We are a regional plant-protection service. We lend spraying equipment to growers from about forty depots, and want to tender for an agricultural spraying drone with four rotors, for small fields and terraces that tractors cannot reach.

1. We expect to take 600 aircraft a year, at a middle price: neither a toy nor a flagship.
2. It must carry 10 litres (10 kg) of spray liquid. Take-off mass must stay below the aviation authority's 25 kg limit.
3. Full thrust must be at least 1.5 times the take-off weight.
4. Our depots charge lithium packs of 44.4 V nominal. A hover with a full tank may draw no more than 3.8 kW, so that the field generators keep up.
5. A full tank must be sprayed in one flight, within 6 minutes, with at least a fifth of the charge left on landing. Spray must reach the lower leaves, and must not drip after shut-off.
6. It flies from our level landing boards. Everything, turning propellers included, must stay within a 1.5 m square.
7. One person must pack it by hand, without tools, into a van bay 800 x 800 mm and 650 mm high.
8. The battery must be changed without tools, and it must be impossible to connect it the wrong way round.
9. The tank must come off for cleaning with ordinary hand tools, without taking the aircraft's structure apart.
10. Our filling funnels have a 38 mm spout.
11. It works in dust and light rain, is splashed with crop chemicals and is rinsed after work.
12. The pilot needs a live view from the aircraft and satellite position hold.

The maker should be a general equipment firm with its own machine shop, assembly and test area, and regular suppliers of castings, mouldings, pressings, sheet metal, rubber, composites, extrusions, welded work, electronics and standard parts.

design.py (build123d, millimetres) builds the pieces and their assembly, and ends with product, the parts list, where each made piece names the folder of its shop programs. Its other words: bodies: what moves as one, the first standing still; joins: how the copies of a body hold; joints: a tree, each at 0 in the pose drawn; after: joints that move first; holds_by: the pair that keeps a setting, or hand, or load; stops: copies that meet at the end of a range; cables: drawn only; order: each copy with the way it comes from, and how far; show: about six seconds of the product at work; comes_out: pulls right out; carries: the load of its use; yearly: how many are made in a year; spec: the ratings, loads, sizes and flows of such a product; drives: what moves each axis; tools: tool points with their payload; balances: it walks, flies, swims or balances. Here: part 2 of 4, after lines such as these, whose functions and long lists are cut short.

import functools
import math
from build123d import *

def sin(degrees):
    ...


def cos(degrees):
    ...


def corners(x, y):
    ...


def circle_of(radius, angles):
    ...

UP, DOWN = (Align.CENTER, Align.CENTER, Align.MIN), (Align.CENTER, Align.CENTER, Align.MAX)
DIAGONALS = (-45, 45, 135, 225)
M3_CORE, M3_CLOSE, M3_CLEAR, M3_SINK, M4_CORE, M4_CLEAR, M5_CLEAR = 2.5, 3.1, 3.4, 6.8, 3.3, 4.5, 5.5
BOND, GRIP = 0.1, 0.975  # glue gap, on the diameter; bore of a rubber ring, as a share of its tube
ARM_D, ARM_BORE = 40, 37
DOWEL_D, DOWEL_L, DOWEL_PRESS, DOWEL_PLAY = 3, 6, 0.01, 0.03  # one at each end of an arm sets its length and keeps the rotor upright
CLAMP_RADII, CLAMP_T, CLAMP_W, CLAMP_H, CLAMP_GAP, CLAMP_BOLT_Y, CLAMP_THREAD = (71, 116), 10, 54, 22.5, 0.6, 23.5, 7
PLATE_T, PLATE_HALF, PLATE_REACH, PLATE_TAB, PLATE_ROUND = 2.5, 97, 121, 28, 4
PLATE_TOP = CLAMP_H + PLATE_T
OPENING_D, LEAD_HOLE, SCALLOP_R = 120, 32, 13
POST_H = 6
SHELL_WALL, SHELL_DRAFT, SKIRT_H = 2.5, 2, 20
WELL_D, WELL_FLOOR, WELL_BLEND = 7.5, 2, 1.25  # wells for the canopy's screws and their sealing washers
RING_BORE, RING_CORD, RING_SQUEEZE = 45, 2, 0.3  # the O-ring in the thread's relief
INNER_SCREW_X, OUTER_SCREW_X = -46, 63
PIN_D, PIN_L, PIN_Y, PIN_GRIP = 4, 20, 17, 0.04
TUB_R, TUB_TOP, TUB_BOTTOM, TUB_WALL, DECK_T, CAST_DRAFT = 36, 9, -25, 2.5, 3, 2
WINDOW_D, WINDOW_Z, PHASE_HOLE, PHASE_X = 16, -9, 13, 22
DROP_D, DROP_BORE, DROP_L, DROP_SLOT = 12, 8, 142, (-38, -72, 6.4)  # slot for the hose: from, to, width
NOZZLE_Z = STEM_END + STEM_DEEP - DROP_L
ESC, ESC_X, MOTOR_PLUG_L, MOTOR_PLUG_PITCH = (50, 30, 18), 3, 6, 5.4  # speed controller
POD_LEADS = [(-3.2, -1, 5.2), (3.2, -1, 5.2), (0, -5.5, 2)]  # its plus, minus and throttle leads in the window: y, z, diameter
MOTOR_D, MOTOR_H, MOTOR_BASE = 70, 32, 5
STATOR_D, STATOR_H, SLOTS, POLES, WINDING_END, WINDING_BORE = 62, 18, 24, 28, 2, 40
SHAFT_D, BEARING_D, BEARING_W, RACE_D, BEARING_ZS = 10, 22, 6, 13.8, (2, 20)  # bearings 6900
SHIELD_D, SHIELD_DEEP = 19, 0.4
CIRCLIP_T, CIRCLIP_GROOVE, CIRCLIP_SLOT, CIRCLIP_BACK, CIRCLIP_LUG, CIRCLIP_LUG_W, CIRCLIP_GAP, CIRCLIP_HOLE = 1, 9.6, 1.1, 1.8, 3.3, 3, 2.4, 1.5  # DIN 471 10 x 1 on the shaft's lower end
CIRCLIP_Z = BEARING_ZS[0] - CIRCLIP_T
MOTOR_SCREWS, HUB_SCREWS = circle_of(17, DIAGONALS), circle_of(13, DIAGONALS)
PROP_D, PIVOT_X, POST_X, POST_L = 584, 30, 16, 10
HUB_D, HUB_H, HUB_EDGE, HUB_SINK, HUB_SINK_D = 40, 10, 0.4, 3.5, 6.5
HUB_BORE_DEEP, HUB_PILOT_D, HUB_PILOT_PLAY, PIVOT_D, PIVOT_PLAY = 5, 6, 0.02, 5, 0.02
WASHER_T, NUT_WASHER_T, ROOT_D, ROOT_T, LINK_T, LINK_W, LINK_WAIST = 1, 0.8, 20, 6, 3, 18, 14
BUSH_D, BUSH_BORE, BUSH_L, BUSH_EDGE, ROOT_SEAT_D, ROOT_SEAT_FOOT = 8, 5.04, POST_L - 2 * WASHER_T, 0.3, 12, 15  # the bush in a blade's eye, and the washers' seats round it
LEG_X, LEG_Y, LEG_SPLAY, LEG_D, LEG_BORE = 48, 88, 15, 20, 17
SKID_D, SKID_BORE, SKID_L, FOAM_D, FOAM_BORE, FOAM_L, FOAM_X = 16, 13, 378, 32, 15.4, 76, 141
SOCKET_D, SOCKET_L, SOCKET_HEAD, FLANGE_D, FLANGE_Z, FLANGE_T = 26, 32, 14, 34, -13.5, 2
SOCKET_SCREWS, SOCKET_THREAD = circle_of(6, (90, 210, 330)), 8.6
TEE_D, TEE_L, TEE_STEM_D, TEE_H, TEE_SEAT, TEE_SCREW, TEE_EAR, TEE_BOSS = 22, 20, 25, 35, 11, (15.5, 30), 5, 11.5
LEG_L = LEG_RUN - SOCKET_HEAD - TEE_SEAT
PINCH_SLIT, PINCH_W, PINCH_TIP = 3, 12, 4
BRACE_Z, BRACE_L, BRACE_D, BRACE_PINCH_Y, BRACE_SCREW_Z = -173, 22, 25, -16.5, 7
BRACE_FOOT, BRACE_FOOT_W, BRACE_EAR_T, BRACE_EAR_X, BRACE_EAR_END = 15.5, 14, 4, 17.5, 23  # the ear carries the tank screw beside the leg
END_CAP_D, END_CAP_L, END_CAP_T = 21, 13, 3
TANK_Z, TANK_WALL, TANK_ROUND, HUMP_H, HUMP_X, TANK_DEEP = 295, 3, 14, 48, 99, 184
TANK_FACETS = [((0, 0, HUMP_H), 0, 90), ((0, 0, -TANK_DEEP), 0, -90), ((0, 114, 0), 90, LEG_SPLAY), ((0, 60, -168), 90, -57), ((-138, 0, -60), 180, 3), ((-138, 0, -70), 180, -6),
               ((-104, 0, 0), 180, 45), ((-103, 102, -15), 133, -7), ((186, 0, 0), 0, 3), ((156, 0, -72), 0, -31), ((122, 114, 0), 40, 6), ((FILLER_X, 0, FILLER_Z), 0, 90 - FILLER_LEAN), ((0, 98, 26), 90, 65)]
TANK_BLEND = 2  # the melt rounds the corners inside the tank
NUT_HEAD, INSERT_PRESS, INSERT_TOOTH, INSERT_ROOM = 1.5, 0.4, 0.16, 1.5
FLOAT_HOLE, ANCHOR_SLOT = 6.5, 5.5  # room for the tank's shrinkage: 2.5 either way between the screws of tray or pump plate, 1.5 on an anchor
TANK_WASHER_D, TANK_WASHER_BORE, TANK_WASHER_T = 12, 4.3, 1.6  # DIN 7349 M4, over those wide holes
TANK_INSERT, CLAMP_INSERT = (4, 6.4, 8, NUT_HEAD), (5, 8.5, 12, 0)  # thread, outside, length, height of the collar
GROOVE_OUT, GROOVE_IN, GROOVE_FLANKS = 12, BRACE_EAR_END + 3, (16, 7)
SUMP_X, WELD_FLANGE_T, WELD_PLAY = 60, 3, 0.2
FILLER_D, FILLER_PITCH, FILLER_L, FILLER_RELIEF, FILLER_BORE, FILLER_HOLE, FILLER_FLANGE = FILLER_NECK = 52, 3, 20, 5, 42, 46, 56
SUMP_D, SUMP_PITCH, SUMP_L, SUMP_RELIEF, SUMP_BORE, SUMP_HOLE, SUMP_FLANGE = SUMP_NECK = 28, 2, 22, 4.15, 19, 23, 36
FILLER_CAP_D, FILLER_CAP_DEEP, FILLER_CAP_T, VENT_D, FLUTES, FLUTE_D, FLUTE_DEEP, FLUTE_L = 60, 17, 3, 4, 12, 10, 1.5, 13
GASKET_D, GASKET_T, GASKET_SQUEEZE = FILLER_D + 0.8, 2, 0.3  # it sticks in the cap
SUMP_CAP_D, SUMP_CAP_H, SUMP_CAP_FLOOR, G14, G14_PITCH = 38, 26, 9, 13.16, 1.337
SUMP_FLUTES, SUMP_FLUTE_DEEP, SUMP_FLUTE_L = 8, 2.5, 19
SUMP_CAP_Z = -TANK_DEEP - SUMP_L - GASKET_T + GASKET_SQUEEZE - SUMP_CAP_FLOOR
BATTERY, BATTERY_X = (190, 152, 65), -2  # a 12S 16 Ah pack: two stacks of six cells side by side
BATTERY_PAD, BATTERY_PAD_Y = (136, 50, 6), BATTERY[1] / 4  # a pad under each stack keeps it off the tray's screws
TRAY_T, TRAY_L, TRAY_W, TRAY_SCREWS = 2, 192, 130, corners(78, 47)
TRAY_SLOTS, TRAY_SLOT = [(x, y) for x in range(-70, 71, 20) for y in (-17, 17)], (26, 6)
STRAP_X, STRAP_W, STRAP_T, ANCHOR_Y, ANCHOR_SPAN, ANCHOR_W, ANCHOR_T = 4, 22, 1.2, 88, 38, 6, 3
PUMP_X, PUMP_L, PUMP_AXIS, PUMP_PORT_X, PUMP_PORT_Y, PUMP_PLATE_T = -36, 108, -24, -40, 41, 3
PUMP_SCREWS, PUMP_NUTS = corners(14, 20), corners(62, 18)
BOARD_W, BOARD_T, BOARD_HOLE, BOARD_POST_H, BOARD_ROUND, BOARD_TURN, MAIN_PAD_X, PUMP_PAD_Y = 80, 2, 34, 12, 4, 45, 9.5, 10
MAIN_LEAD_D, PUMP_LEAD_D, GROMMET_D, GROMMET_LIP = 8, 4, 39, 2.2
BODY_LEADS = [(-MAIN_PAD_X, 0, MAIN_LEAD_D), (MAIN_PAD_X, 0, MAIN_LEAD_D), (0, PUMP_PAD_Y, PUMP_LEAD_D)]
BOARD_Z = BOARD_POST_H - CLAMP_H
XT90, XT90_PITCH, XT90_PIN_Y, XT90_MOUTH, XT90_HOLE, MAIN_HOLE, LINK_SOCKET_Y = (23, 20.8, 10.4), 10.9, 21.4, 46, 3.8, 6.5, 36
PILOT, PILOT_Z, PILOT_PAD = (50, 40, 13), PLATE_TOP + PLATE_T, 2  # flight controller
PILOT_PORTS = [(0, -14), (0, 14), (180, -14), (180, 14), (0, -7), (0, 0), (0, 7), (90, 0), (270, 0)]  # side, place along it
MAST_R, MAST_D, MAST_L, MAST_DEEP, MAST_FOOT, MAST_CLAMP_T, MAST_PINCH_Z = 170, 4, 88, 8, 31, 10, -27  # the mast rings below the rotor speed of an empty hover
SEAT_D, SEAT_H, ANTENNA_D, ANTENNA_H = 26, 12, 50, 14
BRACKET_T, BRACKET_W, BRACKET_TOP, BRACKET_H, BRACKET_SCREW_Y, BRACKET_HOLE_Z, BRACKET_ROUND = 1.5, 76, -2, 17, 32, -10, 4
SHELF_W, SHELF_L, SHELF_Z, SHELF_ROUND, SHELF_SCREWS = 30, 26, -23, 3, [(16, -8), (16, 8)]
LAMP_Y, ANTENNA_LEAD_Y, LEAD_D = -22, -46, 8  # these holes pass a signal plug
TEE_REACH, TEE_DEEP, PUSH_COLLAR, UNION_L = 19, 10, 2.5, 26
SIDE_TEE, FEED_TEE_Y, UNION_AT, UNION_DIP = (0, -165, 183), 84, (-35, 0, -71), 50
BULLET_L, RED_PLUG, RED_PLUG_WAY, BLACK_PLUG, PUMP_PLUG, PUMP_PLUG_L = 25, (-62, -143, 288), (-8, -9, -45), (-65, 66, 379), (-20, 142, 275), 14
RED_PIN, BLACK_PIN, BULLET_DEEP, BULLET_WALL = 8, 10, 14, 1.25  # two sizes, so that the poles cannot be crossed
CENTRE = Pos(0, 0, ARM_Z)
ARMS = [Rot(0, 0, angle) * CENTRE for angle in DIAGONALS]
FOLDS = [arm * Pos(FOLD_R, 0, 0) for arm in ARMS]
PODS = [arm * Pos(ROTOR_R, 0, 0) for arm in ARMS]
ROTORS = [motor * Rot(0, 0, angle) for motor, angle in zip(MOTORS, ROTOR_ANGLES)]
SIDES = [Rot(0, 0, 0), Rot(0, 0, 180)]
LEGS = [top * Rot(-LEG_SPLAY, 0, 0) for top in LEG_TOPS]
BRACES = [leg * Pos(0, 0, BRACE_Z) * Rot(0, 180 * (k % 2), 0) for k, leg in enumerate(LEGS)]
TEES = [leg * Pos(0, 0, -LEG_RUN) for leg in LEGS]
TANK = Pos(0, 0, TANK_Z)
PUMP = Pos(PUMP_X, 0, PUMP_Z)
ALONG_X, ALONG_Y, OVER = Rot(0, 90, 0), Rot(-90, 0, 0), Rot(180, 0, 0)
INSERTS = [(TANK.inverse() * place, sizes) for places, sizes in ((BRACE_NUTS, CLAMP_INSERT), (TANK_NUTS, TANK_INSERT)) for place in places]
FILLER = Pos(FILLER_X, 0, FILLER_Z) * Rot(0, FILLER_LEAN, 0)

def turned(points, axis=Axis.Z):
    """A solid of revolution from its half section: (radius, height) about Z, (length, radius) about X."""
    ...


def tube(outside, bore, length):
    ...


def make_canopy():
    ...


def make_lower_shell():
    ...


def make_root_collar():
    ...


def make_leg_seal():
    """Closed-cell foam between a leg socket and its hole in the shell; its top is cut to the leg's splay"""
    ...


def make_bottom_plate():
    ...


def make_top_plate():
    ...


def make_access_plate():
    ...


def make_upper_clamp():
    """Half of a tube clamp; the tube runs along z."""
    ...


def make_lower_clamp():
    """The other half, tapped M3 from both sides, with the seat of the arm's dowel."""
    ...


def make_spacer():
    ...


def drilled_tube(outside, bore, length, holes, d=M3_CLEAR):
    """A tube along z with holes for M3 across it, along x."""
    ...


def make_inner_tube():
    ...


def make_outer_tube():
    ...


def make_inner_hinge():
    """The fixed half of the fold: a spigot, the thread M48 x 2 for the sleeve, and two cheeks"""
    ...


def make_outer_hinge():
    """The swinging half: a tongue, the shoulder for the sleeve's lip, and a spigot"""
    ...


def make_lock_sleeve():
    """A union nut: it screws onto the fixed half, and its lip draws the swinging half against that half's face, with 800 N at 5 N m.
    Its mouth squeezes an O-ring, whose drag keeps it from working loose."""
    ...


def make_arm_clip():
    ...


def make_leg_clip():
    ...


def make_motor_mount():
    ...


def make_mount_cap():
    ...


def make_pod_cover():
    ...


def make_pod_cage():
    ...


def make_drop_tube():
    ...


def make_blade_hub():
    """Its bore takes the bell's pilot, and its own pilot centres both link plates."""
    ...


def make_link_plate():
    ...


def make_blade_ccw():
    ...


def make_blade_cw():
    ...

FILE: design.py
# ---------------------------------------------------------------- landing gear
SOCKET_OUTSIDE = [(SOCKET_D / 2, FLANGE_Z), (FLANGE_D / 2, FLANGE_Z), (FLANGE_D / 2, FLANGE_Z - FLANGE_T), (SOCKET_D / 2, FLANGE_Z - FLANGE_T), (SOCKET_D / 2, 1 - SOCKET_L), (SOCKET_D / 2 - 1, -SOCKET_L)]
SOCKET_INSIDE = [((LEG_D + BOND) / 2 + 0.5, -SOCKET_L), ((LEG_D + BOND) / 2, 0.5 - SOCKET_L), ((LEG_D + BOND) / 2, -SOCKET_HEAD), (0, -SOCKET_HEAD)]
SOCKET_RISE = 4


def make_leg_socket():
    with BuildPart() as socket:
        add(turned([(0, SOCKET_RISE), (SOCKET_D / 2, SOCKET_RISE), *SOCKET_OUTSIDE, *SOCKET_INSIDE]))
        split(bisect_by=Plane(Rot(LEG_SPLAY, 0, 0)), keep=Keep.BOTTOM)
        with Locations(*[Rot(LEG_SPLAY, 0, 0) * Pos(x, y) for x, y in SOCKET_SCREWS]):
            Cylinder(2, SOCKET_THREAD, align=DOWN, mode=Mode.SUBTRACT)  # M4
            Cylinder(M4_CORE / 2, SOCKET_THREAD + 2, align=DOWN, mode=Mode.SUBTRACT)
    return socket.part


def make_leg():
    return tube(LEG_D, LEG_BORE, LEG_L)


def make_skid():
    return drilled_tube(SKID_D, SKID_BORE, SKID_L, [SKID_L / 2 - LEG_X, SKID_L / 2 + LEG_X])


def make_foam_sleeve():
    return tube(FOAM_D, FOAM_BORE, FOAM_L)


def make_end_cap():
    with BuildPart() as cap:
        with Locations((0, 0, END_CAP_T)):
            Cylinder(END_CAP_D / 2, END_CAP_L, align=DOWN)
        fillet(cap.edges().group_by(Axis.Z)[-1], 2)
        Cylinder(GRIP * SKID_D / 2, END_CAP_L, align=DOWN, mode=Mode.SUBTRACT)
    return cap.part


def tee_cores():
    """The two bores of the skid tee: the leg's, with the slit, and the skid's."""
    with BuildPart() as leg:
        with Locations((0, 0, TEE_SEAT)):
            Cylinder(LEG_D / 2, 60, align=UP)
        with Locations((0, 0, TEE_H - 16)):
            Box(TEE_SCREW[0] + 8, PINCH_SLIT, 76 + TEE_SEAT - TEE_H, align=(Align.MIN, Align.CENTER, Align.MIN))
    with BuildPart() as skid:
        Cylinder(SKID_D / 2 + 0.05, 120, rotation=(0, 90, 0))
    return leg.part, skid.part


@functools.cache
def tee_moulding():
    with BuildPart() as tee:
        with BuildSketch(Plane.XZ):
            Polygon((-TEE_L / 2, 0), (TEE_L / 2, 0), (TEE_L / 2 - 0.2, TEE_D / 2), (0.2 - TEE_L / 2, TEE_D / 2), align=None)
        revolve(axis=Axis.X)
        add(turned([(0, 0), (TEE_L / 2 - 1.5, 0), (TEE_L / 2 - 0.7, TEE_SEAT - 3), (TEE_STEM_D / 2, TEE_SEAT), (TEE_STEM_D / 2, TEE_H - 0.2), (LEG_D / 2, TEE_H), (0, TEE_H)]))
        with BuildSketch(Plane.XZ):
            with Locations((TEE_SCREW[0] - 3, TEE_SCREW[1])):
                SlotCenterToCenter(6, 8)
        extrude(amount=TEE_EAR, both=True, taper=1.5)  # the pinch ears
        with BuildSketch(Plane.XZ):
            Circle(4)
        extrude(amount=TEE_BOSS, both=True, taper=1.5)  # seats for the cross bolt
        for core in tee_cores():
            add(core, mode=Mode.SUBTRACT)
    return tee.part


def make_skid_tee():
    with BuildPart() as tee:
        add(tee_moulding())
        with Locations(ALONG_Y, Pos(TEE_SCREW[0], 0, TEE_SCREW[1]) * ALONG_Y):
            Cylinder(M3_CLEAR / 2, 2 * TEE_D, mode=Mode.SUBTRACT)
    return tee.part


def brace_outline():
    with BuildSketch() as outline:
        Circle(BRACE_D / 2)
        Rectangle(PINCH_W, PINCH_TIP - BRACE_PINCH_Y, align=(Align.CENTER, Align.MAX))
        with Locations((0, BRACE_FOOT)):
            Rectangle(BRACE_FOOT_W, BRACE_FOOT, align=(Align.CENTER, Align.MAX))
            Rectangle(BRACE_EAR_END, BRACE_EAR_T, align=(Align.MIN, Align.MAX))
            Rectangle(LEG_D / 2 + 1, BRACE_FOOT, align=(Align.MIN, Align.MAX))  # the ear's root
        fillet(outline.vertices(), 0.5)
    return outline.sketch


def make_tank_clamp():
    with BuildPart() as clamp:
        extrude(brace_outline(), amount=BRACE_L / 2, both=True)
        Cylinder(LEG_D / 2, BRACE_L, mode=Mode.SUBTRACT)
        Box(PINCH_SLIT, BRACE_D, BRACE_L, align=(Align.CENTER, Align.MAX, Align.CENTER), mode=Mode.SUBTRACT)
        for z in (-BRACE_SCREW_Z, BRACE_SCREW_Z):
            with Locations(Pos(0, BRACE_PINCH_Y, z) * ALONG_X):
                Cylinder(1.5, 10, align=UP, mode=Mode.SUBTRACT)  # M3
                Cylinder(M3_CLEAR / 2, 10, align=DOWN, mode=Mode.SUBTRACT)
        with Locations(Pos(BRACE_EAR_X, BRACE_FOOT, 0) * ALONG_Y):
            Cylinder(M5_CLEAR / 2, BRACE_EAR_T, align=DOWN, mode=Mode.SUBTRACT)
    return clamp.part


# ---------------------------------------------------------------- tank
@functools.cache
def tank_body(wall=0):
    """The tank's outer form; with a wall, the room for the liquid: 10 litres."""
    with BuildPart() as tank:
        Box(600, 600, 600)
        for (x, y, z), turn, rise in TANK_FACETS:
            for side in (1, -1) if y else (1,):
                normal = Vector(cos(rise) * cos(turn), side * cos(rise) * sin(turn), sin(rise))
                split(bisect_by=Plane(Vector(x, side * y, z) - normal * TANK_ROUND, z_dir=normal), keep=Keep.BOTTOM)
        offset(amount=TANK_ROUND - wall, kind=Kind.ARC)
        with BuildSketch(Plane.XZ) as bay:  # the battery's bay
            Polygon((-200, 0), (HUMP_X, 0), (HUMP_X + HUMP_H, 2 * HUMP_H), (-200, 2 * HUMP_H), align=None)
            fillet(bay.vertices().sort_by_distance((HUMP_X, 0, 0))[0], 4)
            if wall:
                offset(amount=wall)
        extrude(amount=200, both=True, mode=Mode.SUBTRACT)
        fillet(tank.edges(Select.NEW), 8 - wall)
        for leg, inward in zip(LEGS, (1, -1, 1, -1)):  # grooves for the legs and their clamps
            with BuildSketch(Plane(TANK.inverse() * leg)) as groove:
                section = [(-GROOVE_OUT, BRACE_FOOT), (-GROOVE_OUT - GROOVE_FLANKS[0], -2), (GROOVE_IN + GROOVE_FLANKS[1], -2), (GROOVE_IN, BRACE_FOOT)]
                Polygon(*[(inward * x, y) for x, y in section[::inward]], align=None)
                fillet(groove.vertices().group_by(Axis.Y)[-1], 3)
                if wall:
                    offset(amount=wall)
            extrude(amount=-400, mode=Mode.SUBTRACT)
            if wall:
                fillet(tank.edges(Select.NEW), TANK_BLEND)
    return tank.part


@functools.cache
def tank_skin():
    """The outside, with a blind pocket for each insert. The inserts are set in hot, not moulded in"""
    with BuildPart() as skin:
        add(tank_body())
        for place, (_, outside, length, _) in INSERTS:
            with Locations(place):
                Cylinder((outside - INSERT_PRESS) / 2, length + INSERT_ROOM, align=DOWN, mode=Mode.SUBTRACT)
    return skin.part


@functools.cache
def tank_room():
    """The room for the liquid. The wall runs unbroken over each insert."""
    with BuildPart() as room:
        add(tank_body(TANK_WALL))
        for place, (_, outside, length, _) in INSERTS:
            with BuildPart(mode=Mode.PRIVATE) as boss:
                Cylinder((outside - INSERT_PRESS) / 2 + TANK_WALL, length + INSERT_ROOM + TANK_WALL, align=DOWN)
                fillet(boss.edges().group_by(Axis.Z)[0], TANK_WALL)
            add(place * boss.part, mode=Mode.SUBTRACT)
            fillet(room.edges(Select.NEW), TANK_BLEND)
    return room.part


def make_tank():
    with BuildPart() as tank:
        add(tank_skin())
        add(tank_room(), mode=Mode.SUBTRACT)
        with Locations(FILLER):
            Cylinder(FILLER_HOLE / 2, 3 * TANK_WALL, mode=Mode.SUBTRACT)
        with Locations((SUMP_X, 0, -TANK_DEEP)):
            Cylinder(SUMP_HOLE / 2, 3 * TANK_WALL, mode=Mode.SUBTRACT)
    return tank.part


def neck_section(d, pitch, length, relief, bore, hole, flange):
    """A threaded neck that is spin-welded into the tank's wall."""
    root, spigot = d / 2 - 0.7 * pitch, (hole - WELD_PLAY) / 2
    return [(bore / 2, length), (root, length), (d / 2, length - 0.7 * pitch), (d / 2, WELD_FLANGE_T + relief), (root, WELD_FLANGE_T + relief), (root, WELD_FLANGE_T), (flange / 2, WELD_FLANGE_T),
            (flange / 2, 0), (spigot, 0), (spigot, 0.5 - TANK_WALL), (spigot - 0.5, -TANK_WALL), (bore / 2, -TANK_WALL)]


def make_filler_neck():
    return turned(neck_section(*FILLER_NECK))


def make_sump_neck():
    return turned(neck_section(*SUMP_NECK))


FILLER_CAP_OUTSIDE = [(FILLER_CAP_D / 2 - 0.5, -FILLER_CAP_DEEP), (FILLER_CAP_D / 2, 0.5 - FILLER_CAP_DEEP), (FILLER_CAP_D / 2, FILLER_CAP_T - 1.5), (FILLER_CAP_D / 2 - 1.5, FILLER_CAP_T)]
FLUTE_CENTRES = circle_of((FILLER_CAP_D + FLUTE_D) / 2 - FLUTE_DEEP, range(0, 360, 360 // FLUTES))


def make_filler_cap():
    """Thread M52 x 3, a groove that keeps the gasket, a seat for the vent valve, and flutes for the hand."""
    groove = FILLER_D / 2 + 0.2
    with BuildPart() as cap:
        add(turned([(FILLER_D / 2, -FILLER_CAP_DEEP), *FILLER_CAP_OUTSIDE, (VENT_D / 2, FILLER_CAP_T), (VENT_D / 2, 0), (groove, 0), (groove, -FILLER_RELIEF), (FILLER_D / 2, -FILLER_RELIEF)]))
        with Locations(*[(x, y, FILLER_CAP_T) for x, y in FLUTE_CENTRES]):
            Cylinder(FLUTE_D / 2, FLUTE_L, align=DOWN, mode=Mode.SUBTRACT)
    return cap.part


def make_cap_gasket():
    return tube(GASKET_D, FILLER_BORE, GASKET_T)


SUMP_CAP_OUTSIDE = [(SUMP_CAP_D / 2 - 3, 0), (SUMP_CAP_D / 2, 3), (SUMP_CAP_D / 2, SUMP_CAP_H - 0.5), (SUMP_CAP_D / 2 - 0.5, SUMP_CAP_H)]
SUMP_FLUTE_CENTRES = circle_of((SUMP_CAP_D + FLUTE_D) / 2 - SUMP_FLUTE_DEEP, range(0, 360, 360 // SUMP_FLUTES))


def make_sump_cap():
    """Thread M28 x 2 onto the tank's sump, a port G1/4, and flutes for the hand."""
    relief, thread_end = SUMP_D / 2 + 0.2, SUMP_CAP_FLOOR + SUMP_RELIEF
    with BuildPart() as cap:
        add(turned([(G14 / 2, 0), *SUMP_CAP_OUTSIDE, (SUMP_D / 2, SUMP_CAP_H), (SUMP_D / 2, thread_end), (relief, thread_end), (relief, SUMP_CAP_FLOOR), (G14 / 2, SUMP_CAP_FLOOR)]))
        with Locations(*SUMP_FLUTE_CENTRES):
            Cylinder(FLUTE_D / 2, SUMP_FLUTE_L, align=UP, mode=Mode.SUBTRACT)
    return cap.part


def make_battery_tray():
    with BuildPart() as tray:
        with BuildSketch():
            RectangleRounded(TRAY_L, TRAY_W, PLATE_ROUND)
            with Locations(*TRAY_SLOTS):
                SlotOverall(*TRAY_SLOT, rotation=90, mode=Mode.SUBTRACT)
            with Locations(*TRAY_SCREWS):
                Circle(FLOAT_HOLE / 2, mode=Mode.SUBTRACT)
        extrude(amount=TRAY_T)
    return tray.part


def make_strap_anchor():
    with BuildPart() as anchor:
        with BuildSketch() as outline:
            Rectangle(ANCHOR_SPAN, ANCHOR_W)
            with Locations((ANCHOR_SPAN / 2, 0), (-ANCHOR_SPAN / 2, 0)):
                Circle(6)
            fillet(outline.vertices().filter_by(lambda v: abs(abs(v.Y) - ANCHOR_W / 2) < 0.01), 2)
            with Locations((ANCHOR_SPAN / 2, 0), (-ANCHOR_SPAN / 2, 0)):
                SlotOverall(ANCHOR_SLOT, M4_CLEAR, mode=Mode.SUBTRACT)
        extrude(amount=ANCHOR_T)
    return anchor.part


def make_pump_plate():
    with BuildPart() as plate:
        with BuildSketch():
            RectangleRounded(2 * PUMP_NUTS[0][0] + 14, 2 * PUMP_SCREWS[0][1] + 14, 7)
            RectangleRounded(2 * PUMP_NUTS[0][0] - 16, 22, 5, mode=Mode.SUBTRACT)
            with Locations(*PUMP_NUTS):
                Circle(FLOAT_HOLE / 2, mode=Mode.SUBTRACT)
        extrude(amount=PUMP_PLATE_T)
        with Locations(*[(x, y, PUMP_PLATE_T) for x, y in PUMP_SCREWS]):
            CounterSinkHole(M3_CLEAR / 2, M3_SINK / 2, counter_sink_angle=90)
    return plate.part


# ---------------------------------------------------------------- fittings for the electrics
def mast_clamp_outline():
    """The arm runs along z, and the mast stands along y."""
    with BuildSketch() as outline:
        Circle(ARM_D / 2 + 2.5)
        Rectangle(10, MAST_FOOT, align=(Align.CENTER, Align.MIN))
        Rectangle(PINCH_W, PINCH_TIP - MAST_PINCH_Z, align=(Align.CENTER, Align.MAX))
        fillet(outline.vertices().filter_by(lambda v: abs(v.Y) < ARM_D / 2 + 2.5), 3.5)
        fillet(outline.vertices().filter_by(lambda v: abs(v.Y) > MAST_FOOT - 1), 1)
    return outline.sketch


def make_mast_clamp():
    with BuildPart() as clamp:
        with BuildSketch():
            add(mast_clamp_outline())
            Circle(ARM_D / 2, mode=Mode.SUBTRACT)
            Rectangle(PINCH_SLIT, ARM_D, align=(Align.CENTER, Align.MAX), mode=Mode.SUBTRACT)
        extrude(amount=MAST_CLAMP_T / 2, both=True)
        with Locations(Pos(0, MAST_FOOT, 0) * ALONG_Y):
            Cylinder((MAST_D + BOND) / 2, MAST_DEEP, align=DOWN, mode=Mode.SUBTRACT)
        with Locations(Pos(0, MAST_PINCH_Z, 0) * ALONG_X):
            Cylinder(1.5, 10, align=UP, mode=Mode.SUBTRACT)  # M3
            Cylinder(M3_CLEAR / 2, 10, align=DOWN, mode=Mode.SUBTRACT)
    return clamp.part


def make_mast():
    with BuildPart() as mast:
        Cylinder(MAST_D / 2, MAST_L, align=DOWN)
    return mast.part


SEAT_OUTSIDE = [(3.5, -MAST_DEEP), (4, 0.5 - MAST_DEEP), (4, -2), (SEAT_D / 2, SEAT_H - MAST_DEEP - 1.5), (SEAT_D / 2, SEAT_H - MAST_DEEP)]


def make_antenna_seat():
    bore = (MAST_D + BOND) / 2
    return turned([(0, 0), (bore, 0), (bore, -MAST_DEEP), *SEAT_OUTSIDE, (0, SEAT_H - MAST_DEEP)])


BRACKET_HOLES = [(-BRACKET_SCREW_Y, M3_CLEAR), (BRACKET_SCREW_Y, M3_CLEAR), (0, LEAD_D), (LAMP_Y, LEAD_D)]


def make_camera_bracket():
    """A plate on the rear wall, with a shelf bent out of its lower edge."""
    with BuildPart() as bracket:
        with BuildSketch(Plane.XZ) as side:
            Polygon((0, BRACKET_TOP), (0, SHELF_Z - BRACKET_T), (SHELF_L, SHELF_Z - BRACKET_T), (SHELF_L, SHELF_Z), (BRACKET_T, SHELF_Z), (BRACKET_T, BRACKET_TOP), align=None)
            fillet(side.vertices().sort_by_distance((0, SHELF_Z - BRACKET_T, 0))[0], 2 * BRACKET_T)
            fillet(side.vertices().sort_by_distance((BRACKET_T, SHELF_Z, 0))[0], BRACKET_T)
        extrude(amount=SHELF_W / 2, both=True)
        fillet(bracket.edges().filter_by(Axis.Z).group_by(Axis.X)[-1], SHELF_ROUND)
        with BuildSketch(Plane.YZ):
            with Locations((0, BRACKET_TOP - BRACKET_H / 2)):
                RectangleRounded(BRACKET_W, BRACKET_H, BRACKET_ROUND)
        extrude(amount=BRACKET_T)
        for y, d in BRACKET_HOLES:
            with Locations(Pos(0, y, BRACKET_HOLE_Z) * ALONG_X):
                Cylinder(d / 2, 4 * BRACKET_T, mode=Mode.SUBTRACT)
        with Locations(*[(x, y, SHELF_Z) for x, y in SHELF_SCREWS]):
            Cylinder(M3_CLEAR / 2, 4 * BRACKET_T, mode=Mode.SUBTRACT)
    return bracket.part


def make_power_board():
    with BuildPart() as board:
        with BuildSketch():
            RectangleRounded(BOARD_W, BOARD_W, BOARD_ROUND)
            with Locations(*corners(BOARD_HOLE, BOARD_HOLE)):
                Circle(1.6, mode=Mode.SUBTRACT)
            with Locations(*circle_of(MAIN_PAD_X, (-BOARD_TURN, 180 - BOARD_TURN))):
                Circle(MAIN_HOLE / 2, mode=Mode.SUBTRACT)  # battery leads
            with Locations(*corners(XT90_PITCH / 2, XT90_PIN_Y), *corners(XT90_PIN_Y, XT90_PITCH / 2)):
                Circle(XT90_HOLE / 2, mode=Mode.SUBTRACT)  # pins of the XT90 sockets
        extrude(amount=BOARD_T)
    return board.part

# ---------------------------------------------------------------- bought: fasteners
def screw(d, length, head, key, key_deep):
    """A screw from the half section of its head, which bears on z = 0."""
    with BuildPart() as piece:
        add(turned([(0, -length), (0.38 * d, -length), (d / 2, 0.12 * d - length), *head, (0, head[-1][1])]))
        with BuildSketch(Plane.XY.offset(head[-1][1])):
            RegularPolygon(key / 2, 6, major_radius=False)
        extrude(amount=-key_deep, mode=Mode.SUBTRACT)
    return piece.part


def make_cap_screw(d, length):  # ISO 4762
    radius, key = {3: (2.75, 2.5), 4: (3.5, 3), 5: (4.25, 4)}[d]
    return screw(d, length, [(d / 2, 0), (radius, 0), (radius, 0.9 * d), (0.9 * radius, d)], key, 0.55 * d)


def make_button_screw(d, length):  # ISO 7380
    radius, key = {3: (2.85, 2), 4: (3.8, 2.5)}[d]
    return screw(d, length, [(d / 2, 0), (radius, 0), (radius, 0.08 * d), (0.9 * radius, 0.22 * d), (0.45 * radius, 0.55 * d)], key, 0.35 * d)


def make_sunk_screw(d, length):  # ISO 10642
    return screw(d, length, [(d / 2, -0.62 * d), (1.12 * d, 0)], 2, 0.4 * d)


def hexagon(flats, height, bore):
    with BuildPart() as piece:
        with BuildSketch():
            RegularPolygon(flats / 2, 6, major_radius=False)
            if bore:
                Circle(bore / 2, mode=Mode.SUBTRACT)
        extrude(amount=height)
    return piece.part


def make_lock_nut(d):  # ISO 10511
    flats, height = {3: (5.5, 4), 4: (7, 5)}[d]
    with BuildPart() as nut:
        add(hexagon(flats, 0.8 * d, d))
        add(turned([(d / 2, 0.8 * d), (0.47 * flats, 0.8 * d), (0.4 * flats, height), (d / 2, height)]))
    return nut.part


def standoff(length):
    """A brass hexagon, 5.5 across flats, with turned ends."""
    with BuildPart() as post:
        Cylinder(0.59 * 5.5, length, align=UP)
        chamfer(post.edges().filter_by(GeomType.CIRCLE), 0.08 * 5.5)
        with BuildSketch():
            RegularPolygon(5.5 / 2, 6, major_radius=False, rotation=30)
        extrude(amount=length, mode=Mode.INTERSECT)
    return post.part


def make_shell_post():
    with BuildPart() as post:
        add(standoff(POST_H))
        with Locations((0, 0, POST_H)):
            Cylinder(1.5, 4.5, align=DOWN, mode=Mode.SUBTRACT)
        add(turned([(0, 0), (1.175, 0), (1.175, -0.75), (1.5, -0.75), (1.5, -5.7), (1.2, -6), (0, -6)]))
    return post.part


def make_board_post():
    with BuildPart() as post:
        add(standoff(BOARD_POST_H))
        Cylinder(1.5, BOARD_POST_H, align=UP, mode=Mode.SUBTRACT)
    return post.part


def make_link_post():
    return turned([(1.75, 0), (2.8, 0), (3, 0.2), (3, POST_L - 0.2), (2.8, POST_L), (1.75, POST_L), (1.6, POST_L - 0.15), (1.6, 0.15)])


def make_hinge_pin():
    """Coiled spring pin, ISO 8748, 4.3 across when free. It springs against cheeks and tongue alike: no play, and about 1 N m of friction for the folded arm."""
    radius = (PIN_D + PIN_GRIP) / 2
    return turned([(PIN_D / 4, 0), (radius - 0.2, 0), (radius, 0.8), (radius, PIN_L - 0.8), (radius - 0.2, PIN_L), (PIN_D / 4, PIN_L)])


def make_dowel():  # ISO 2338
    with BuildPart() as dowel:
        Cylinder(DOWEL_D / 2, DOWEL_L, align=UP)
        chamfer(dowel.edges().filter_by(GeomType.CIRCLE), 0.3)
    return dowel.part


def make_lock_ring():
    with BuildPart() as ring:
        Torus((RING_BORE + RING_CORD) / 2, RING_CORD / 2)
    return ring.part


def make_pivot_screw():
    """Shoulder screw 5 x 15, M4. The shoulder ends inside the lower link plate, so that the lock nut sets the blade's friction."""
    with BuildPart() as piece:
        add(turned([(0, -23), (1.6, -23), (2, -22.6), (2, -17), (1.5, -17), (1.5, -15), (PIVOT_D / 2, -15), (PIVOT_D / 2, -1), (2.35, -1), (2.35, 0), (4.5, 0), (4.5, 3.6), (4.1, 4), (0, 4)]))
        with BuildSketch(Plane.XY.offset(4)):
            RegularPolygon(2.5 / 2, 6, major_radius=False)
        extrude(amount=-2, mode=Mode.SUBTRACT)
    return piece.part


def make_blade_bush():
    """Moulded into a blade's eye, it turns on the pivot screw and spreads the blade's pull over the nylon. Its knurl is left off"""
    with BuildPart() as bush:
        Cylinder(BUSH_D / 2, BUSH_L)
        Hole(BUSH_BORE / 2)
        chamfer(bush.edges().filter_by(GeomType.CIRCLE).group_by(SortBy.RADIUS)[0], BUSH_EDGE)
    return bush.part


def make_insert(d, outside, length, collar):
    """Heat-set: two opposed knurls melt their way into the narrower pocket, and the melt fills the waist between them. Their teeth lie in the plastic and are left off"""
    rim, waist = outside / 2 - INSERT_TOOTH, outside / 2 - 0.4
    with BuildPart() as insert:
        add(turned([(d / 2, 0), (rim, 0), (rim, -0.35 * length), (waist, -0.4 * length), (waist, -length / 2), (rim, -length / 2), (rim, 1 - length), (waist, -length), (d / 2, -length)]))
        if collar:
            add(tube(outside + 3, d, collar))
    return insert.part


def make_grommet(hole, bore, wall, rim, lip):
    """It lines a hole in a wall whose outer face is z = 0; the inner lip has a lead-in."""
    return turned([(bore / 2, lip), (rim / 2, lip), (rim / 2, 0), (hole / 2, 0), (hole / 2, -wall), (rim / 2, -wall), (rim / 2, -wall - lip / 3), (hole / 2, -wall - lip), (bore / 2, -wall - lip)])


def make_lead_grommet():
    """A split grommet that closes round the two battery leads and the pump's."""
    with BuildPart() as grommet:
        add(make_grommet(LEAD_HOLE, 0, PLATE_T, GROMMET_D, GROMMET_LIP))
        for x, y, d in BODY_LEADS:
            with Locations((x, y)):
                Hole(d / 2)
    return grommet.part


def make_lead_bush():
    """It closes round the controller's leads, and keeps the pod's water out of the arm."""
    seat = WINDOW_D / 2 / GRIP
    with BuildPart() as bush:
        add(turned([(0, 0), (seat + 0.8, 0), (seat + 0.8, -1.2), (seat, -1.2), (seat, -8.4), (0, -8.4)]))
        for y, z, d in POD_LEADS:
            with Locations((-z, y)):
                Hole(d / 2)
    return bush.part


# ---------------------------------------------------------------- bought: the drive
STATOR_Z, MOTOR_TUBE_D = 8, 26


def make_motor_base():
    with BuildPart() as base:
        add(turned([(BEARING_D / 2, 0), (MOTOR_D / 2 - 1, 0), (MOTOR_D / 2, 1), (MOTOR_D / 2, MOTOR_BASE), (MOTOR_TUBE_D / 2, MOTOR_BASE), (MOTOR_TUBE_D / 2, BEARING_ZS[1] + BEARING_W), (BEARING_D / 2, BEARING_ZS[1] + BEARING_W),
                    (BEARING_D / 2, BEARING_ZS[1]), (BEARING_D / 2 - 1.5, BEARING_ZS[1]), (BEARING_D / 2 - 1.5, BEARING_ZS[0] + BEARING_W), (BEARING_D / 2, BEARING_ZS[0] + BEARING_W)]))
        with Locations(*MOTOR_SCREWS):
            Cylinder(2, MOTOR_BASE, align=UP, mode=Mode.SUBTRACT)
        with PolarLocations(PHASE_X, 4):
            Cylinder(7, MOTOR_BASE, align=UP, mode=Mode.SUBTRACT)  # air and leads pass here
    return base.part


def make_motor_stator():
    with BuildPart() as stator:
        with Locations((0, 0, STATOR_Z + STATOR_H / 2)):
            Cylinder(STATOR_D / 2 - 1.5, STATOR_H + 2 * WINDING_END)  # the coils stand out at both ends
            Cylinder(WINDING_BORE / 2, MOTOR_H, mode=Mode.SUBTRACT)  # they lie outside the screws of base and hub
            Cylinder(STATOR_D / 2, STATOR_H)
            Cylinder(MOTOR_TUBE_D / 2, MOTOR_H, mode=Mode.SUBTRACT)
            with PolarLocations(STATOR_D / 2 - 3, SLOTS, 180 / SLOTS):
                Box(8, 1.2, MOTOR_H, mode=Mode.SUBTRACT)
    return stator.part


def make_motor_bell():
    rim, lid = MOTOR_D / 2, MOTOR_H - 3.5
    with BuildPart() as bell:
        add(turned([(0, 0), (SHAFT_D / 2, 0), (SHAFT_D / 2, BEARING_ZS[1] + BEARING_W), (RACE_D / 2 - 0.4, BEARING_ZS[1] + BEARING_W), (RACE_D / 2 - 0.4, lid), (rim - 2, lid), (rim - 2, MOTOR_BASE + 0.8), (rim, MOTOR_BASE + 0.8),
                    (rim, lid - 1), (rim - 3, MOTOR_H - 1), (18, MOTOR_H - 1), (18, MOTOR_H), (SHAFT_D / 2 - 0.02, MOTOR_H), (SHAFT_D / 2 - 0.02, MOTOR_H + 3.5), (SHAFT_D / 2 - 0.5, MOTOR_H + 4), (0, MOTOR_H + 4)]))
        with Locations((0, 0, STATOR_Z)):
            with PolarLocations(rim - 2.6, POLES):
                Box(1.8, 5.5, STATOR_H, align=UP)  # magnets
        with BuildSketch(Plane.XY.offset(lid)):
            with PolarLocations(24.5, 8, 22.5):
                RectangleRounded(9, 11, 3)
        extrude(amount=4, mode=Mode.SUBTRACT)  # air windows
        with Locations(*[(x, y, MOTOR_H) for x, y in HUB_SCREWS]):
            Cylinder(1.5, MOTOR_H - lid, align=DOWN, mode=Mode.SUBTRACT)
        with Locations((0, 0, CIRCLIP_Z)):
            add(tube(SHAFT_D, CIRCLIP_GROOVE, CIRCLIP_SLOT), mode=Mode.SUBTRACT)  # the circlip's groove
    return bell.part


def make_bearing_outer_ring():
    """With its balls and its two shields, which lie below its faces."""
    face = [((RACE_D + 0.1) / 2, SHIELD_DEEP), (SHIELD_D / 2, SHIELD_DEEP), (SHIELD_D / 2, 0), (BEARING_D / 2, 0)]
    return turned([*face, *[(r, BEARING_W - z) for r, z in reversed(face)]])


def make_motor_circlip():
    """It lies under the lower bearing's inner ring, and holds the bell down against the propeller's thrust."""
    inner, across = CIRCLIP_GROOVE / 2, (CIRCLIP_GAP + CIRCLIP_LUG_W) / 2
    down = math.sqrt((inner + CIRCLIP_LUG - CIRCLIP_HOLE) ** 2 - across**2)
    with BuildPart() as ring:
        with BuildSketch() as outline:
            with Locations((0, 0.2 * CIRCLIP_BACK)):
                Circle(inner + 0.8 * CIRCLIP_BACK)  # it thins toward its lugs
            with Locations((-across, -0.6 * inner), (across, -0.6 * inner)):
                Rectangle(CIRCLIP_LUG_W, inner + CIRCLIP_LUG, align=(Align.CENTER, Align.MAX))
            Circle(inner + CIRCLIP_LUG, mode=Mode.INTERSECT)
            Circle(inner, mode=Mode.SUBTRACT)
            Rectangle(CIRCLIP_GAP, inner + 2 * CIRCLIP_LUG, align=(Align.CENTER, Align.MAX), mode=Mode.SUBTRACT)
            fillet(outline.vertices(), 0.15 * CIRCLIP_BACK)
            with Locations((-across, -down), (across, -down)):
                Circle(CIRCLIP_HOLE / 2, mode=Mode.SUBTRACT)  # for the pliers
        extrude(amount=CIRCLIP_T)
    return ring.part


def block(size, radius):
    with BuildPart() as piece:
        Box(*size, align=UP)
        fillet(piece.edges().filter_by(Axis.Z), radius)
    return piece.part


# ---------------------------------------------------------------- bought: the spray system
VALVE_Z, NOZZLE_CAP_Z, NOZZLE_CAP_H = -26, -48, 20


def make_nozzle_body():
    with BuildPart() as body:
        add(turned([(DROP_D / 2, 12), (8.5, 12), (8.5, 4), (7.5, 3), (7.5, -4), (5.5, -5), (5.5, -11), (9, -12), (9, -15), (8, -16), (8, -40), (6.5, -42), (6.5, NOZZLE_CAP_Z - 12), (2, NOZZLE_CAP_Z - 12), (2, -TEE_DEEP),
                    (3.1, -TEE_DEEP), (3.1, 0), (DROP_D / 2, 0)]))
        with Locations(Pos(-4, 0, VALVE_Z) * ALONG_X):
            Cylinder(10, 18, align=DOWN)  # the anti-drip valve's chamber
        with Locations(*[(-4, side * 8, VALVE_Z) for side in (-1, 1)]):
            Box(16, 5, 2)  # a rib on each flank
        with BuildSketch(Plane.XZ):  # the clamp's ear, and its screw's head
            with Locations((10, 8)):
                SlotOverall(7.6, 7)
        extrude(amount=3.5, both=True)
        with Locations(Pos(10.5, 0, 8) * ALONG_Y):
            Cylinder(2.5, 11)
    return body.part


def make_valve_cap():
    with BuildPart() as cap:
        add(turned([(-13, 10), (-13, 15), (-26, 15), (-27, 9), (-37, 8.5), (-38, 7), (-38, 0), (-22, 0), (-22, 10)], Axis.X))
        with Locations(*[Rot(45 * k, 0, 0) * Pos(-19.5, 0, 15) for k in range(8)]):
            Box(12, 2.5, 3)
    return cap.part


def make_nozzle_cap():
    with BuildPart() as cap:
        add(turned([(6.5, 0), (11, 0), (11.5, -2), (11, -13), (8, -NOZZLE_CAP_H), (5, -NOZZLE_CAP_H), (5, -14), (6.5, -14)]))
        with BuildSketch(Plane.YZ):  # wings for the fingers
            with Locations((11, -13), (-11, -13)):
                RectangleRounded(7, 18, 2.5)
        extrude(amount=1.5, both=True)
        with Locations(*[Rot(0, 0, angle) * Pos(11, 0, -7.5) for angle in (0, 180, *DIAGONALS)]):
            Box(2.4, 1.6, 11)  # ribs
    return cap.part


def make_spray_tip():
    with BuildPart() as tip:
        add(turned([(2, -12), (6.5, -12), (6.5, -14), (5, -14), (5, -23), (3, -26), (0.4, -26), (0.4, -23), (2, -21)]))
        with Locations((0, 0, -26)):
            Box(1, 12, 3, mode=Mode.SUBTRACT)  # the slit that spreads the fan
    return tip.part


PUMP_PORTS = [Pos(PUMP_PORT_X, 0, PUMP_AXIS) * Rot(turn, 0, 0) * Pos(0, 0, PUMP_PORT_Y) for turn in (90, -90)]


def make_pump_housing():
    with BuildPart() as pump:
        with Locations((PUMP_PORT_X + 3, 0, PUMP_AXIS)):
            Box(34, 54, 42)  # the diaphragm head
        fillet(pump.edges().filter_by(Axis.X), 9)
        with Locations(Pos(PUMP_L / 2, 0, PUMP_AXIS) * ALONG_X):
            Cylinder(20, PUMP_L - 30, align=DOWN)  # the motor and its controller
        Box(40, 50, 8, align=DOWN)  # the foot
        with Locations(Pos(PUMP_PORT_X, 0, PUMP_AXIS) * ALONG_Y):
            Cylinder(9, 2 * PUMP_PORT_Y)
            Cylinder(3, 2 * PUMP_PORT_Y, mode=Mode.SUBTRACT)
        for port, hose in zip(PUMP_PORTS, (10, 8)):  # push-in ports: inlet, outlet
            with Locations(port):
                Cylinder(hose / 2 + 0.1, TEE_DEEP, align=DOWN, mode=Mode.SUBTRACT)
                Cylinder(hose / 2 + 1, 3, align=DOWN, mode=Mode.SUBTRACT)
        with Locations(*PUMP_SCREWS):
            Cylinder(1.5, 6, align=DOWN, mode=Mode.SUBTRACT)
        with Locations((0, 0, PUMP_AXIS)):
            add(turned([(-30, 0), (-30, 3.03), (-26, 3.03), (-26, 9), (-16, 9), (-16, 3.03), (-6, 3.03), (-6, 11), (36, 11), (36, 3.03), (PUMP_L / 2, 3.03), (PUMP_L / 2, 0)], Axis.X), mode=Mode.SUBTRACT)
    return pump.part


def make_pump_rotor():
    with BuildPart() as rotor:
        add(turned([(-29.9, 0), (-29.9, 3), (-5, 3), (-5, 10.5), (35, 10.5), (35, 3), (PUMP_L / 2 - 1, 3), (PUMP_L / 2 - 1, 0)], Axis.X))
        with Locations(Pos(-21, 0, 1) * ALONG_X):
            Cylinder(7, 7)  # the eccentric
    return rotor.part


def make_push_collar(hose):
    return turned([(hose / 2 + 0.1, -3), (hose / 2 + 1, -3), (hose / 2 + 1, 0), (hose / 2 + 2.5, 0), (hose / 2 + 2.5, PUSH_COLLAR), (hose / 2 + 0.1, PUSH_COLLAR)])


def make_hose_tee(run, stem):
    """Push-in tee: the run along x, the stem down."""
    with BuildPart() as tee:
        Cylinder(run / 2 + 3, 2 * TEE_REACH, rotation=(0, 90, 0))
        Cylinder(run / 2 + 2, TEE_REACH, align=DOWN)
        with Locations(STEM_END_AT):
            Cylinder(stem / 2 + 3, 12, align=DOWN)
        for end, hose in zip((*RUN_ENDS, STEM_END_AT), (run, run, stem)):
            with Locations(end):
                Cylinder(hose / 2 + 0.1, TEE_DEEP, align=DOWN, mode=Mode.SUBTRACT)
                Cylinder(hose / 2 + 1, 3, align=DOWN, mode=Mode.SUBTRACT)
                Cylinder(run / 2 - 1, TEE_REACH, align=DOWN, mode=Mode.SUBTRACT)
    return tee.part


def make_hose_union():
    end = UNION_L / 2
    return turned([(3.1, 3 - end), (4, 3 - end), (4, -end), (5.5, -end), (5.5, -3), (4.5, -2), (4.5, 2), (5.5, 3), (5.5, end), (3.1, end), (3.1, 1), (2, 1), (2, -1), (3.1, -1)])


ELBOW_AXIS, ELBOW_REACH, ELBOW_STOP = 16.5, 24, 6
ELBOW_MOUTH = Pos(ELBOW_REACH, 0, ELBOW_AXIS) * ALONG_X


def make_elbow_stud():
    with BuildPart() as stud:
        add(hexagon(16, 5.5, 7))
        add(turned([(3.5, -7), (G14 / 2 - 0.8, -7), (G14 / 2, -6.2), (G14 / 2, 0), (4.5, 0), (4.5, 9.5), (3.5, 9.5)]))
    return stud.part


def make_elbow_body():
    with BuildPart() as body:
        add(turned([(0, 5.6), (9, 5.6), (9, ELBOW_AXIS), (0, ELBOW_AXIS)]))
        with Locations(ELBOW_MOUTH):
            Cylinder(9, ELBOW_REACH, align=DOWN)
        with Locations((0, 0, ELBOW_AXIS)):
            Sphere(9, rotation=(0, 90, 0))
        chamfer(body.faces().sort_by(Axis.X)[-1].edges(), 0.6)
        Cylinder(3.5, ELBOW_AXIS, align=UP, mode=Mode.SUBTRACT)
        Cylinder(4.5, 9.6, align=UP, mode=Mode.SUBTRACT)
        with Locations(ELBOW_MOUTH):
            for radius, deep in ((3.5, ELBOW_REACH), (5.1, ELBOW_REACH - ELBOW_STOP), (6, 6)):
                Cylinder(radius, deep, align=DOWN, mode=Mode.SUBTRACT)
    return body.part


def make_elbow_collar():
    with BuildPart() as collar:
        add(ELBOW_MOUTH * turned([(5.1, -4.5), (5.95, -4.5), (5.95, 1.1), (7, 1.1), (7, 2.7), (6.7, 3), (5.1, 3)]))
    return collar.part


def make_vent_valve():
    """A duckbill that lets air into the tank and no liquid out."""
    seat = VENT_D / 2 / GRIP
    return turned([(1, FILLER_CAP_T + 1), (3.2, FILLER_CAP_T + 1), (3.2, FILLER_CAP_T), (seat, FILLER_CAP_T), (seat, 0), (seat + 0.5, 0), (0.8, -6), (0.2, -6), (1, -1)])


def make_strainer():
    with BuildPart() as strainer:
        add(turned([(7.5, 0), (SUMP_D / 2, 0), (SUMP_D / 2, GASKET_T), (8.5, GASKET_T), (6, 20), (0, 20), (0, 19), (5.1, 19)]))
        with Locations((0, 0, 11)):
            with PolarLocations(7, 10):
                Box(6, 1, 13, mode=Mode.SUBTRACT)
    return strainer.part


# ---------------------------------------------------------------- bought: electrics
BATTERY_Z = NUT_HEAD + TRAY_T + BATTERY_PAD[2]


def make_battery():
    with BuildPart() as battery:
        Box(*BATTERY, align=UP)
        fillet(battery.edges(), 4)
    return battery.part


def make_strap():
    """Hook-and-loop webbing, drawn over the battery, with an eye round each anchor."""
    top, side, eye = BATTERY_Z + BATTERY[2], BATTERY[1] / 2, NUT_HEAD + ANCHOR_T / 2
    with BuildPart() as strap:
        with BuildSketch(Plane.YZ):
            with BuildLine() as run:
                FilletPolyline((-ANCHOR_Y, eye + 2), (-side, top + STRAP_T / 2), (side, top + STRAP_T / 2), (ANCHOR_Y, eye + 2), radius=4 + STRAP_T / 2)
            trace(run.line, line_width=STRAP_T)
            with Locations((-ANCHOR_Y, eye), (ANCHOR_Y, eye)):
                RectangleRounded(ANCHOR_W + 2 * STRAP_T, ANCHOR_T + 2 * STRAP_T, STRAP_T)
                Rectangle(ANCHOR_W, ANCHOR_T, mode=Mode.SUBTRACT)
        extrude(amount=STRAP_W / 2, both=True)
    return strap.part


def keyed(width, height):
    """The section of a plug that goes in one way only, across x."""
    with BuildSketch(Plane.YZ) as section:
        Rectangle(width, height)
        chamfer(section.vertices().group_by(Axis.X)[0], height / 4)
    return section.sketch


def socket_case(size, nose):
    """A case that ends at x = 0, with the recess for a plug's nose (width, height, depth)."""
    with BuildPart() as case:
        Box(*size, align=(Align.MAX, Align.CENTER, Align.CENTER))
        extrude(keyed(*nose[:2]), amount=nose[2], dir=(-1, 0, 0), mode=Mode.SUBTRACT)
    return case.part


def plug(size, nose):
    with BuildPart() as piece:
        Box(*size, align=(Align.MIN, Align.CENTER, Align.CENTER))
        extrude(keyed(*nose[:2]), amount=nose[2], dir=(-1, 0, 0))
    return piece.part


XT90_NOSE, XT90_GRIP, SIGNAL_NOSE, SIGNAL_GRIP, LINK_NOSE, LINK_CASE, PUMP_NOSE = (18, 8, 10), 12, (5, 3.5, 4), 3, (15.5, 4, 5), (7, 17.5, 5.8), (8, 4, 6)
PORTS = [Rot(0, 0, side) * Pos(PILOT[side // 90 % 2] / 2, along, PILOT[2] / 2) for side, along in PILOT_PORTS]


def make_flight_controller():
    with BuildPart() as case:
        add(block(PILOT, 2))
        chamfer(case.edges().group_by(Axis.Z)[-1], 1)
        for port in PORTS:
            extrude(port * keyed(*SIGNAL_NOSE[:2]), amount=SIGNAL_NOSE[2], dir=-Plane(port).x_dir, mode=Mode.SUBTRACT)
    return case.part


PHASE_SOCKETS = [Pos(n * MOTOR_PLUG_PITCH, ESC[1] / 2, TUB_BOTTOM + 4) * ALONG_Y for n in (-1, 0, 1)]


def make_speed_controller():
    with BuildPart() as case:
        with Locations((ESC_X, 0, TUB_BOTTOM)):
            add(block(ESC, 3))
        with Locations(*PHASE_SOCKETS):
            Cylinder(2, 8, align=DOWN, mode=Mode.SUBTRACT)
    return case.part


def make_motor_plug():
    return turned([(0, -8), (1.5, -8), (2, -7.4), (2, 0), (2.5, 0), (2.5, MOTOR_PLUG_L), (0, MOTOR_PLUG_L)])


def make_cable_tie():
    """Drawn tight round the three leads, it rests on the bottom plate's grommet and takes a pull off their solder joints."""
    with BuildPart() as tie:
        with BuildSketch():
            for reach, mode in ((MAIN_LEAD_D / 2 + 1.2, Mode.ADD), (MAIN_LEAD_D / 2, Mode.SUBTRACT)):
                with BuildSketch(mode=Mode.PRIVATE) as loop:
                    Polygon((-MAIN_PAD_X, 0), (MAIN_PAD_X, 0), (0, PUMP_PAD_Y - (MAIN_LEAD_D - PUMP_LEAD_D) / 2), align=None)
                    offset(amount=reach)
                add(loop.sketch, mode=mode)
            with Locations((0, -MAIN_LEAD_D / 2 - 2.5)):
                Rectangle(6, 4)  # the ratchet head
        extrude(amount=3.6)
    return tie.part


def make_bullet_socket(pin):
    """On the battery's lead: its live contact lies deep in an insulating nose."""
    nose, grip = pin / 2 + BULLET_WALL, pin / 2 + 2 * BULLET_WALL
    return turned([(0, 0), (pin / 2, 0), (pin / 2, -BULLET_DEEP), (nose - 0.5, -BULLET_DEEP), (nose, 0.5 - BULLET_DEEP), (nose, 0), (grip, 0), (grip, BULLET_L - 4), (grip - 1.5, BULLET_L), (0, BULLET_L)])


def make_bullet_plug(pin):
    """On the aircraft's lead: the pin ends inside a shroud, which takes the nose of its own socket only."""
    nose, grip = pin / 2 + BULLET_WALL, pin / 2 + 2 * BULLET_WALL
    return turned([(0, -BULLET_L), (grip - 1.5, -BULLET_L), (grip, -BULLET_DEEP), (grip, 0), (nose, 0), (nose, -BULLET_DEEP), (pin / 2, -BULLET_DEEP), (pin / 2, -2), (pin / 2 - 0.5, -1), (0, -1)])


def make_antenna():
    with BuildPart() as puck:
        add(turned([(0, 0), (ANTENNA_D / 2 - 4, 0), (ANTENNA_D / 2, 3), (ANTENNA_D / 2, ANTENNA_H - 5), (ANTENNA_D / 2 - 5, ANTENNA_H - 1), (18, ANTENNA_H - 1), (18, ANTENNA_H - 2), (16, ANTENNA_H - 2), (16, ANTENNA_H), (0, ANTENNA_H)]))
        fillet(puck.edges().filter_by(lambda e: e.geom_type == GeomType.CIRCLE and e.radius > ANTENNA_D / 2 - 1), 3)
    return puck.part


CAMERA_BACK = 4


def make_camera():
    with BuildPart() as camera:
        with Locations((CAMERA_BACK, 0, SHELF_Z)):
            Box(21, SHELF_W, 28, align=(Align.MIN, Align.CENTER, Align.MIN))
        fillet(camera.edges().filter_by(Axis.X), 3)
        with Locations((CAMERA_BACK + 21, 0, SHELF_Z + 8)):
            add(turned([(0, 0), (0, 6), (2, 6), (2, 7.5), (7, 7.5), (7, 6), (6, 5), (6, 0)], Axis.X))  # the lens
        with Locations(*[(x, y, SHELF_Z) for x, y in SHELF_SCREWS]):
            Cylinder(1.5, 6, align=UP, mode=Mode.SUBTRACT)
    return camera.part


AERIAL_STUD, AERIAL_THREAD = 8, 6.35


def make_aerial():
    with BuildPart() as aerial:
        add(turned([(0, -AERIAL_STUD), (AERIAL_THREAD / 2, -AERIAL_STUD), (AERIAL_THREAD / 2, 0), (4.5, 0), (4.5, 18), (3, 20), (0, 20)]))
        with Locations(Pos(0, 0, 15) * Rot(90, 0, 0)):
            Cone(3.6, 2.4, 76, align=UP)
    return aerial.part


# ---------------------------------------------------------------- where the rest lies
ACROSS_ARM = Location(Plane.YZ)
MAST_FOOT_AT = ARMS[0] * Pos(MAST_R, 0, 0)
BOARD_TOP = BOARD_Z + BOARD_T
POWER_PORTS = [arm * Pos(XT90_MOUTH, 0, BOARD_TOP + XT90[2] / 2) for arm in ARMS]
LINK_PORT = CENTRE * Pos(0, LINK_SOCKET_Y, BOARD_TOP + LINK_CASE[0]) * Rot(0, 0, 90) * Rot(0, -90, 0)
PILOT_AT = CENTRE * Pos(0, 0, PILOT_Z + PILOT_PAD)
NOZZLES = [pod * Pos(0, 0, NOZZLE_Z) for pod in PODS]
UNIONS = [pod * Pos(*UNION_AT) * Rot(0, 90 + UNION_DIP, 0) for pod in PODS]
SIDE_TEES = [side * Pos(*SIDE_TEE) for side in SIDES]
FEED_TEE = PUMP * Pos(PUMP_PORT_X, FEED_TEE_Y, PUMP_AXIS) * ALONG_Y
ELBOW = TANK * Pos(SUMP_X, 0, SUMP_CAP_Z) * Rot(0, 0, -90) * OVER
FILLER_CAP = TANK * FILLER * Pos(0, 0, FILLER_L + GASKET_T - GASKET_SQUEEZE)
RED, BLACK = Location(Plane(RED_PLUG, z_dir=RED_PLUG_WAY)), Location(Plane(BLACK_PLUG, z_dir=(-1, 0, 0)))
PUMP_LINK = Pos(*PUMP_PLUG) * ALONG_X
RUN_ENDS, STEM_END_AT = [Rot(0, turn, 0) * Pos(0, 0, TEE_REACH) for turn in (-90, 90)], OVER * Pos(0, 0, TEE_REACH)
HINGE_SCREWS = [fold * Rot(turn, 0, 0) * Pos(x, 0, ARM_D / 2) for fold in FOLDS for x in (INNER_SCREW_X, OUTER_SCREW_X) for turn in (0, 180)]
TEE_BOLTS = [tee * Pos(x, -half, z) * Rot(90, 0, 0) for x, half, z in ((0, TEE_BOSS, 0), (TEE_SCREW[0], TEE_EAR, TEE_SCREW[1])) for tee in TEES]
TEE_NUTS = [tee * Pos(x, half, z) * ALONG_Y for x, half, z in ((0, TEE_BOSS, 0), (TEE_SCREW[0], TEE_EAR, TEE_SCREW[1])) for tee in TEES]
PINCH_SCREWS = [brace * Pos(-PINCH_W / 2, BRACE_PINCH_Y, z) * Rot(0, -90, 0) for brace in BRACES for z in (-BRACE_SCREW_Z, BRACE_SCREW_Z)]
BLADE_Z, HOLDERS = POST_L / 2, [rotor * Pos(0, 0, MOTOR_H + HUB_H) for rotor in ROTORS]

if __name__ == "__main__":
    lower_clamp, upper_clamp, spacer, post, board_post, nut, pivot_nut = make_lower_clamp(), make_upper_clamp(), make_spacer(), make_shell_post(), make_board_post(), make_lock_nut(3), make_lock_nut(4)
    b3x6, b3x8, b3x10, b4x10 = make_button_screw(3, 6), make_button_screw(3, 8), make_button_screw(3, 10), make_button_screw(4, 10)
    pivot_screw, nut_washer, blade_bush, motor_plug, circlip = make_pivot_screw(), tube(9, 4.3, NUT_WASHER_T), make_blade_bush(), make_motor_plug(), make_motor_circlip()
    c3x10, c3x12, c3x16, c3x20, c3x25, c3x30 = (make_cap_screw(3, length) for length in (10, 12, 16, 20, 25, 30))
    c4x8, c4x10, c5x12, s3x8 = make_cap_screw(4, 8), make_cap_screw(4, 10), make_cap_screw(5, 12), make_sunk_screw(3, 8)
    collar, inner_tube, outer_tube, inner_hinge, outer_hinge, pin, sleeve = make_root_collar(), make_inner_tube(), make_outer_tube(), make_inner_hinge(), make_outer_hinge(), make_hinge_pin(), make_lock_sleeve()
    arm_clip, leg_clip, mount, mount_cap, cover, cage, drop, esc = make_arm_clip(), make_leg_clip(), make_motor_mount(), make_mount_cap(), make_pod_cover(), make_pod_cage(), make_drop_tube(), make_speed_controller()
    base, stator, bell, outer_ring, inner_ring = make_motor_base(), make_motor_stator(), make_motor_bell(), make_bearing_outer_ring(), tube(RACE_D, SHAFT_D, BEARING_W)
    hub, link, link_post, blade_ccw, blade_cw, washer = make_blade_hub(), make_link_plate(), make_link_post(), make_blade_ccw(), make_blade_cw(), tube(10, 5.3, WASHER_T)
    nozzle, valve, nozzle_cap, tip, union, side_tee = make_nozzle_body(), make_valve_cap(), make_nozzle_cap(), make_spray_tip(), make_hose_union(), make_hose_tee(6, 8)
    collar_6, collar_8, collar_10 = make_push_collar(6), make_push_collar(8), make_push_collar(10)
    socket, leg_tube, skid_tube, tee_piece, foam, end_cap, brace_piece = make_leg_socket(), make_leg(), make_skid(), make_skid_tee(), make_foam_sleeve(), make_end_cap(), make_tank_clamp()
    bush, tank_insert, clamp_insert, anchor, grommet = make_lead_bush(), make_insert(*TANK_INSERT), make_insert(*CLAMP_INSERT), make_strap_anchor(), make_lead_grommet()
    dowel, lock_ring, leg_seal, shell_washer = make_dowel(), make_lock_ring(), make_leg_seal(), tube(7, 3.2, SHELL_WALL - WELL_FLOOR)
    tank_washer, battery_pad = tube(TANK_WASHER_D, TANK_WASHER_BORE, TANK_WASHER_T), block(BATTERY_PAD, 4)
    xt90_socket, xt90_plug, signal_plug = socket_case(XT90, XT90_NOSE), plug((XT90_GRIP, *XT90[1:]), XT90_NOSE), plug((SIGNAL_GRIP, 6, 4.5), SIGNAL_NOSE)
    assembly = Compound(children=[
        CENTRE * Pos(0, 0, -PLATE_TOP) * make_bottom_plate(),  # Bottom plate-1
        CENTRE * Pos(0, 0, CLAMP_H) * make_top_plate(),  # Top plate-1
        CENTRE * Pos(0, 0, PLATE_TOP) * make_access_plate(),  # Access plate-1
        CENTRE * make_canopy(),  # Canopy-1
        CENTRE * make_lower_shell(),  # Lower shell-1
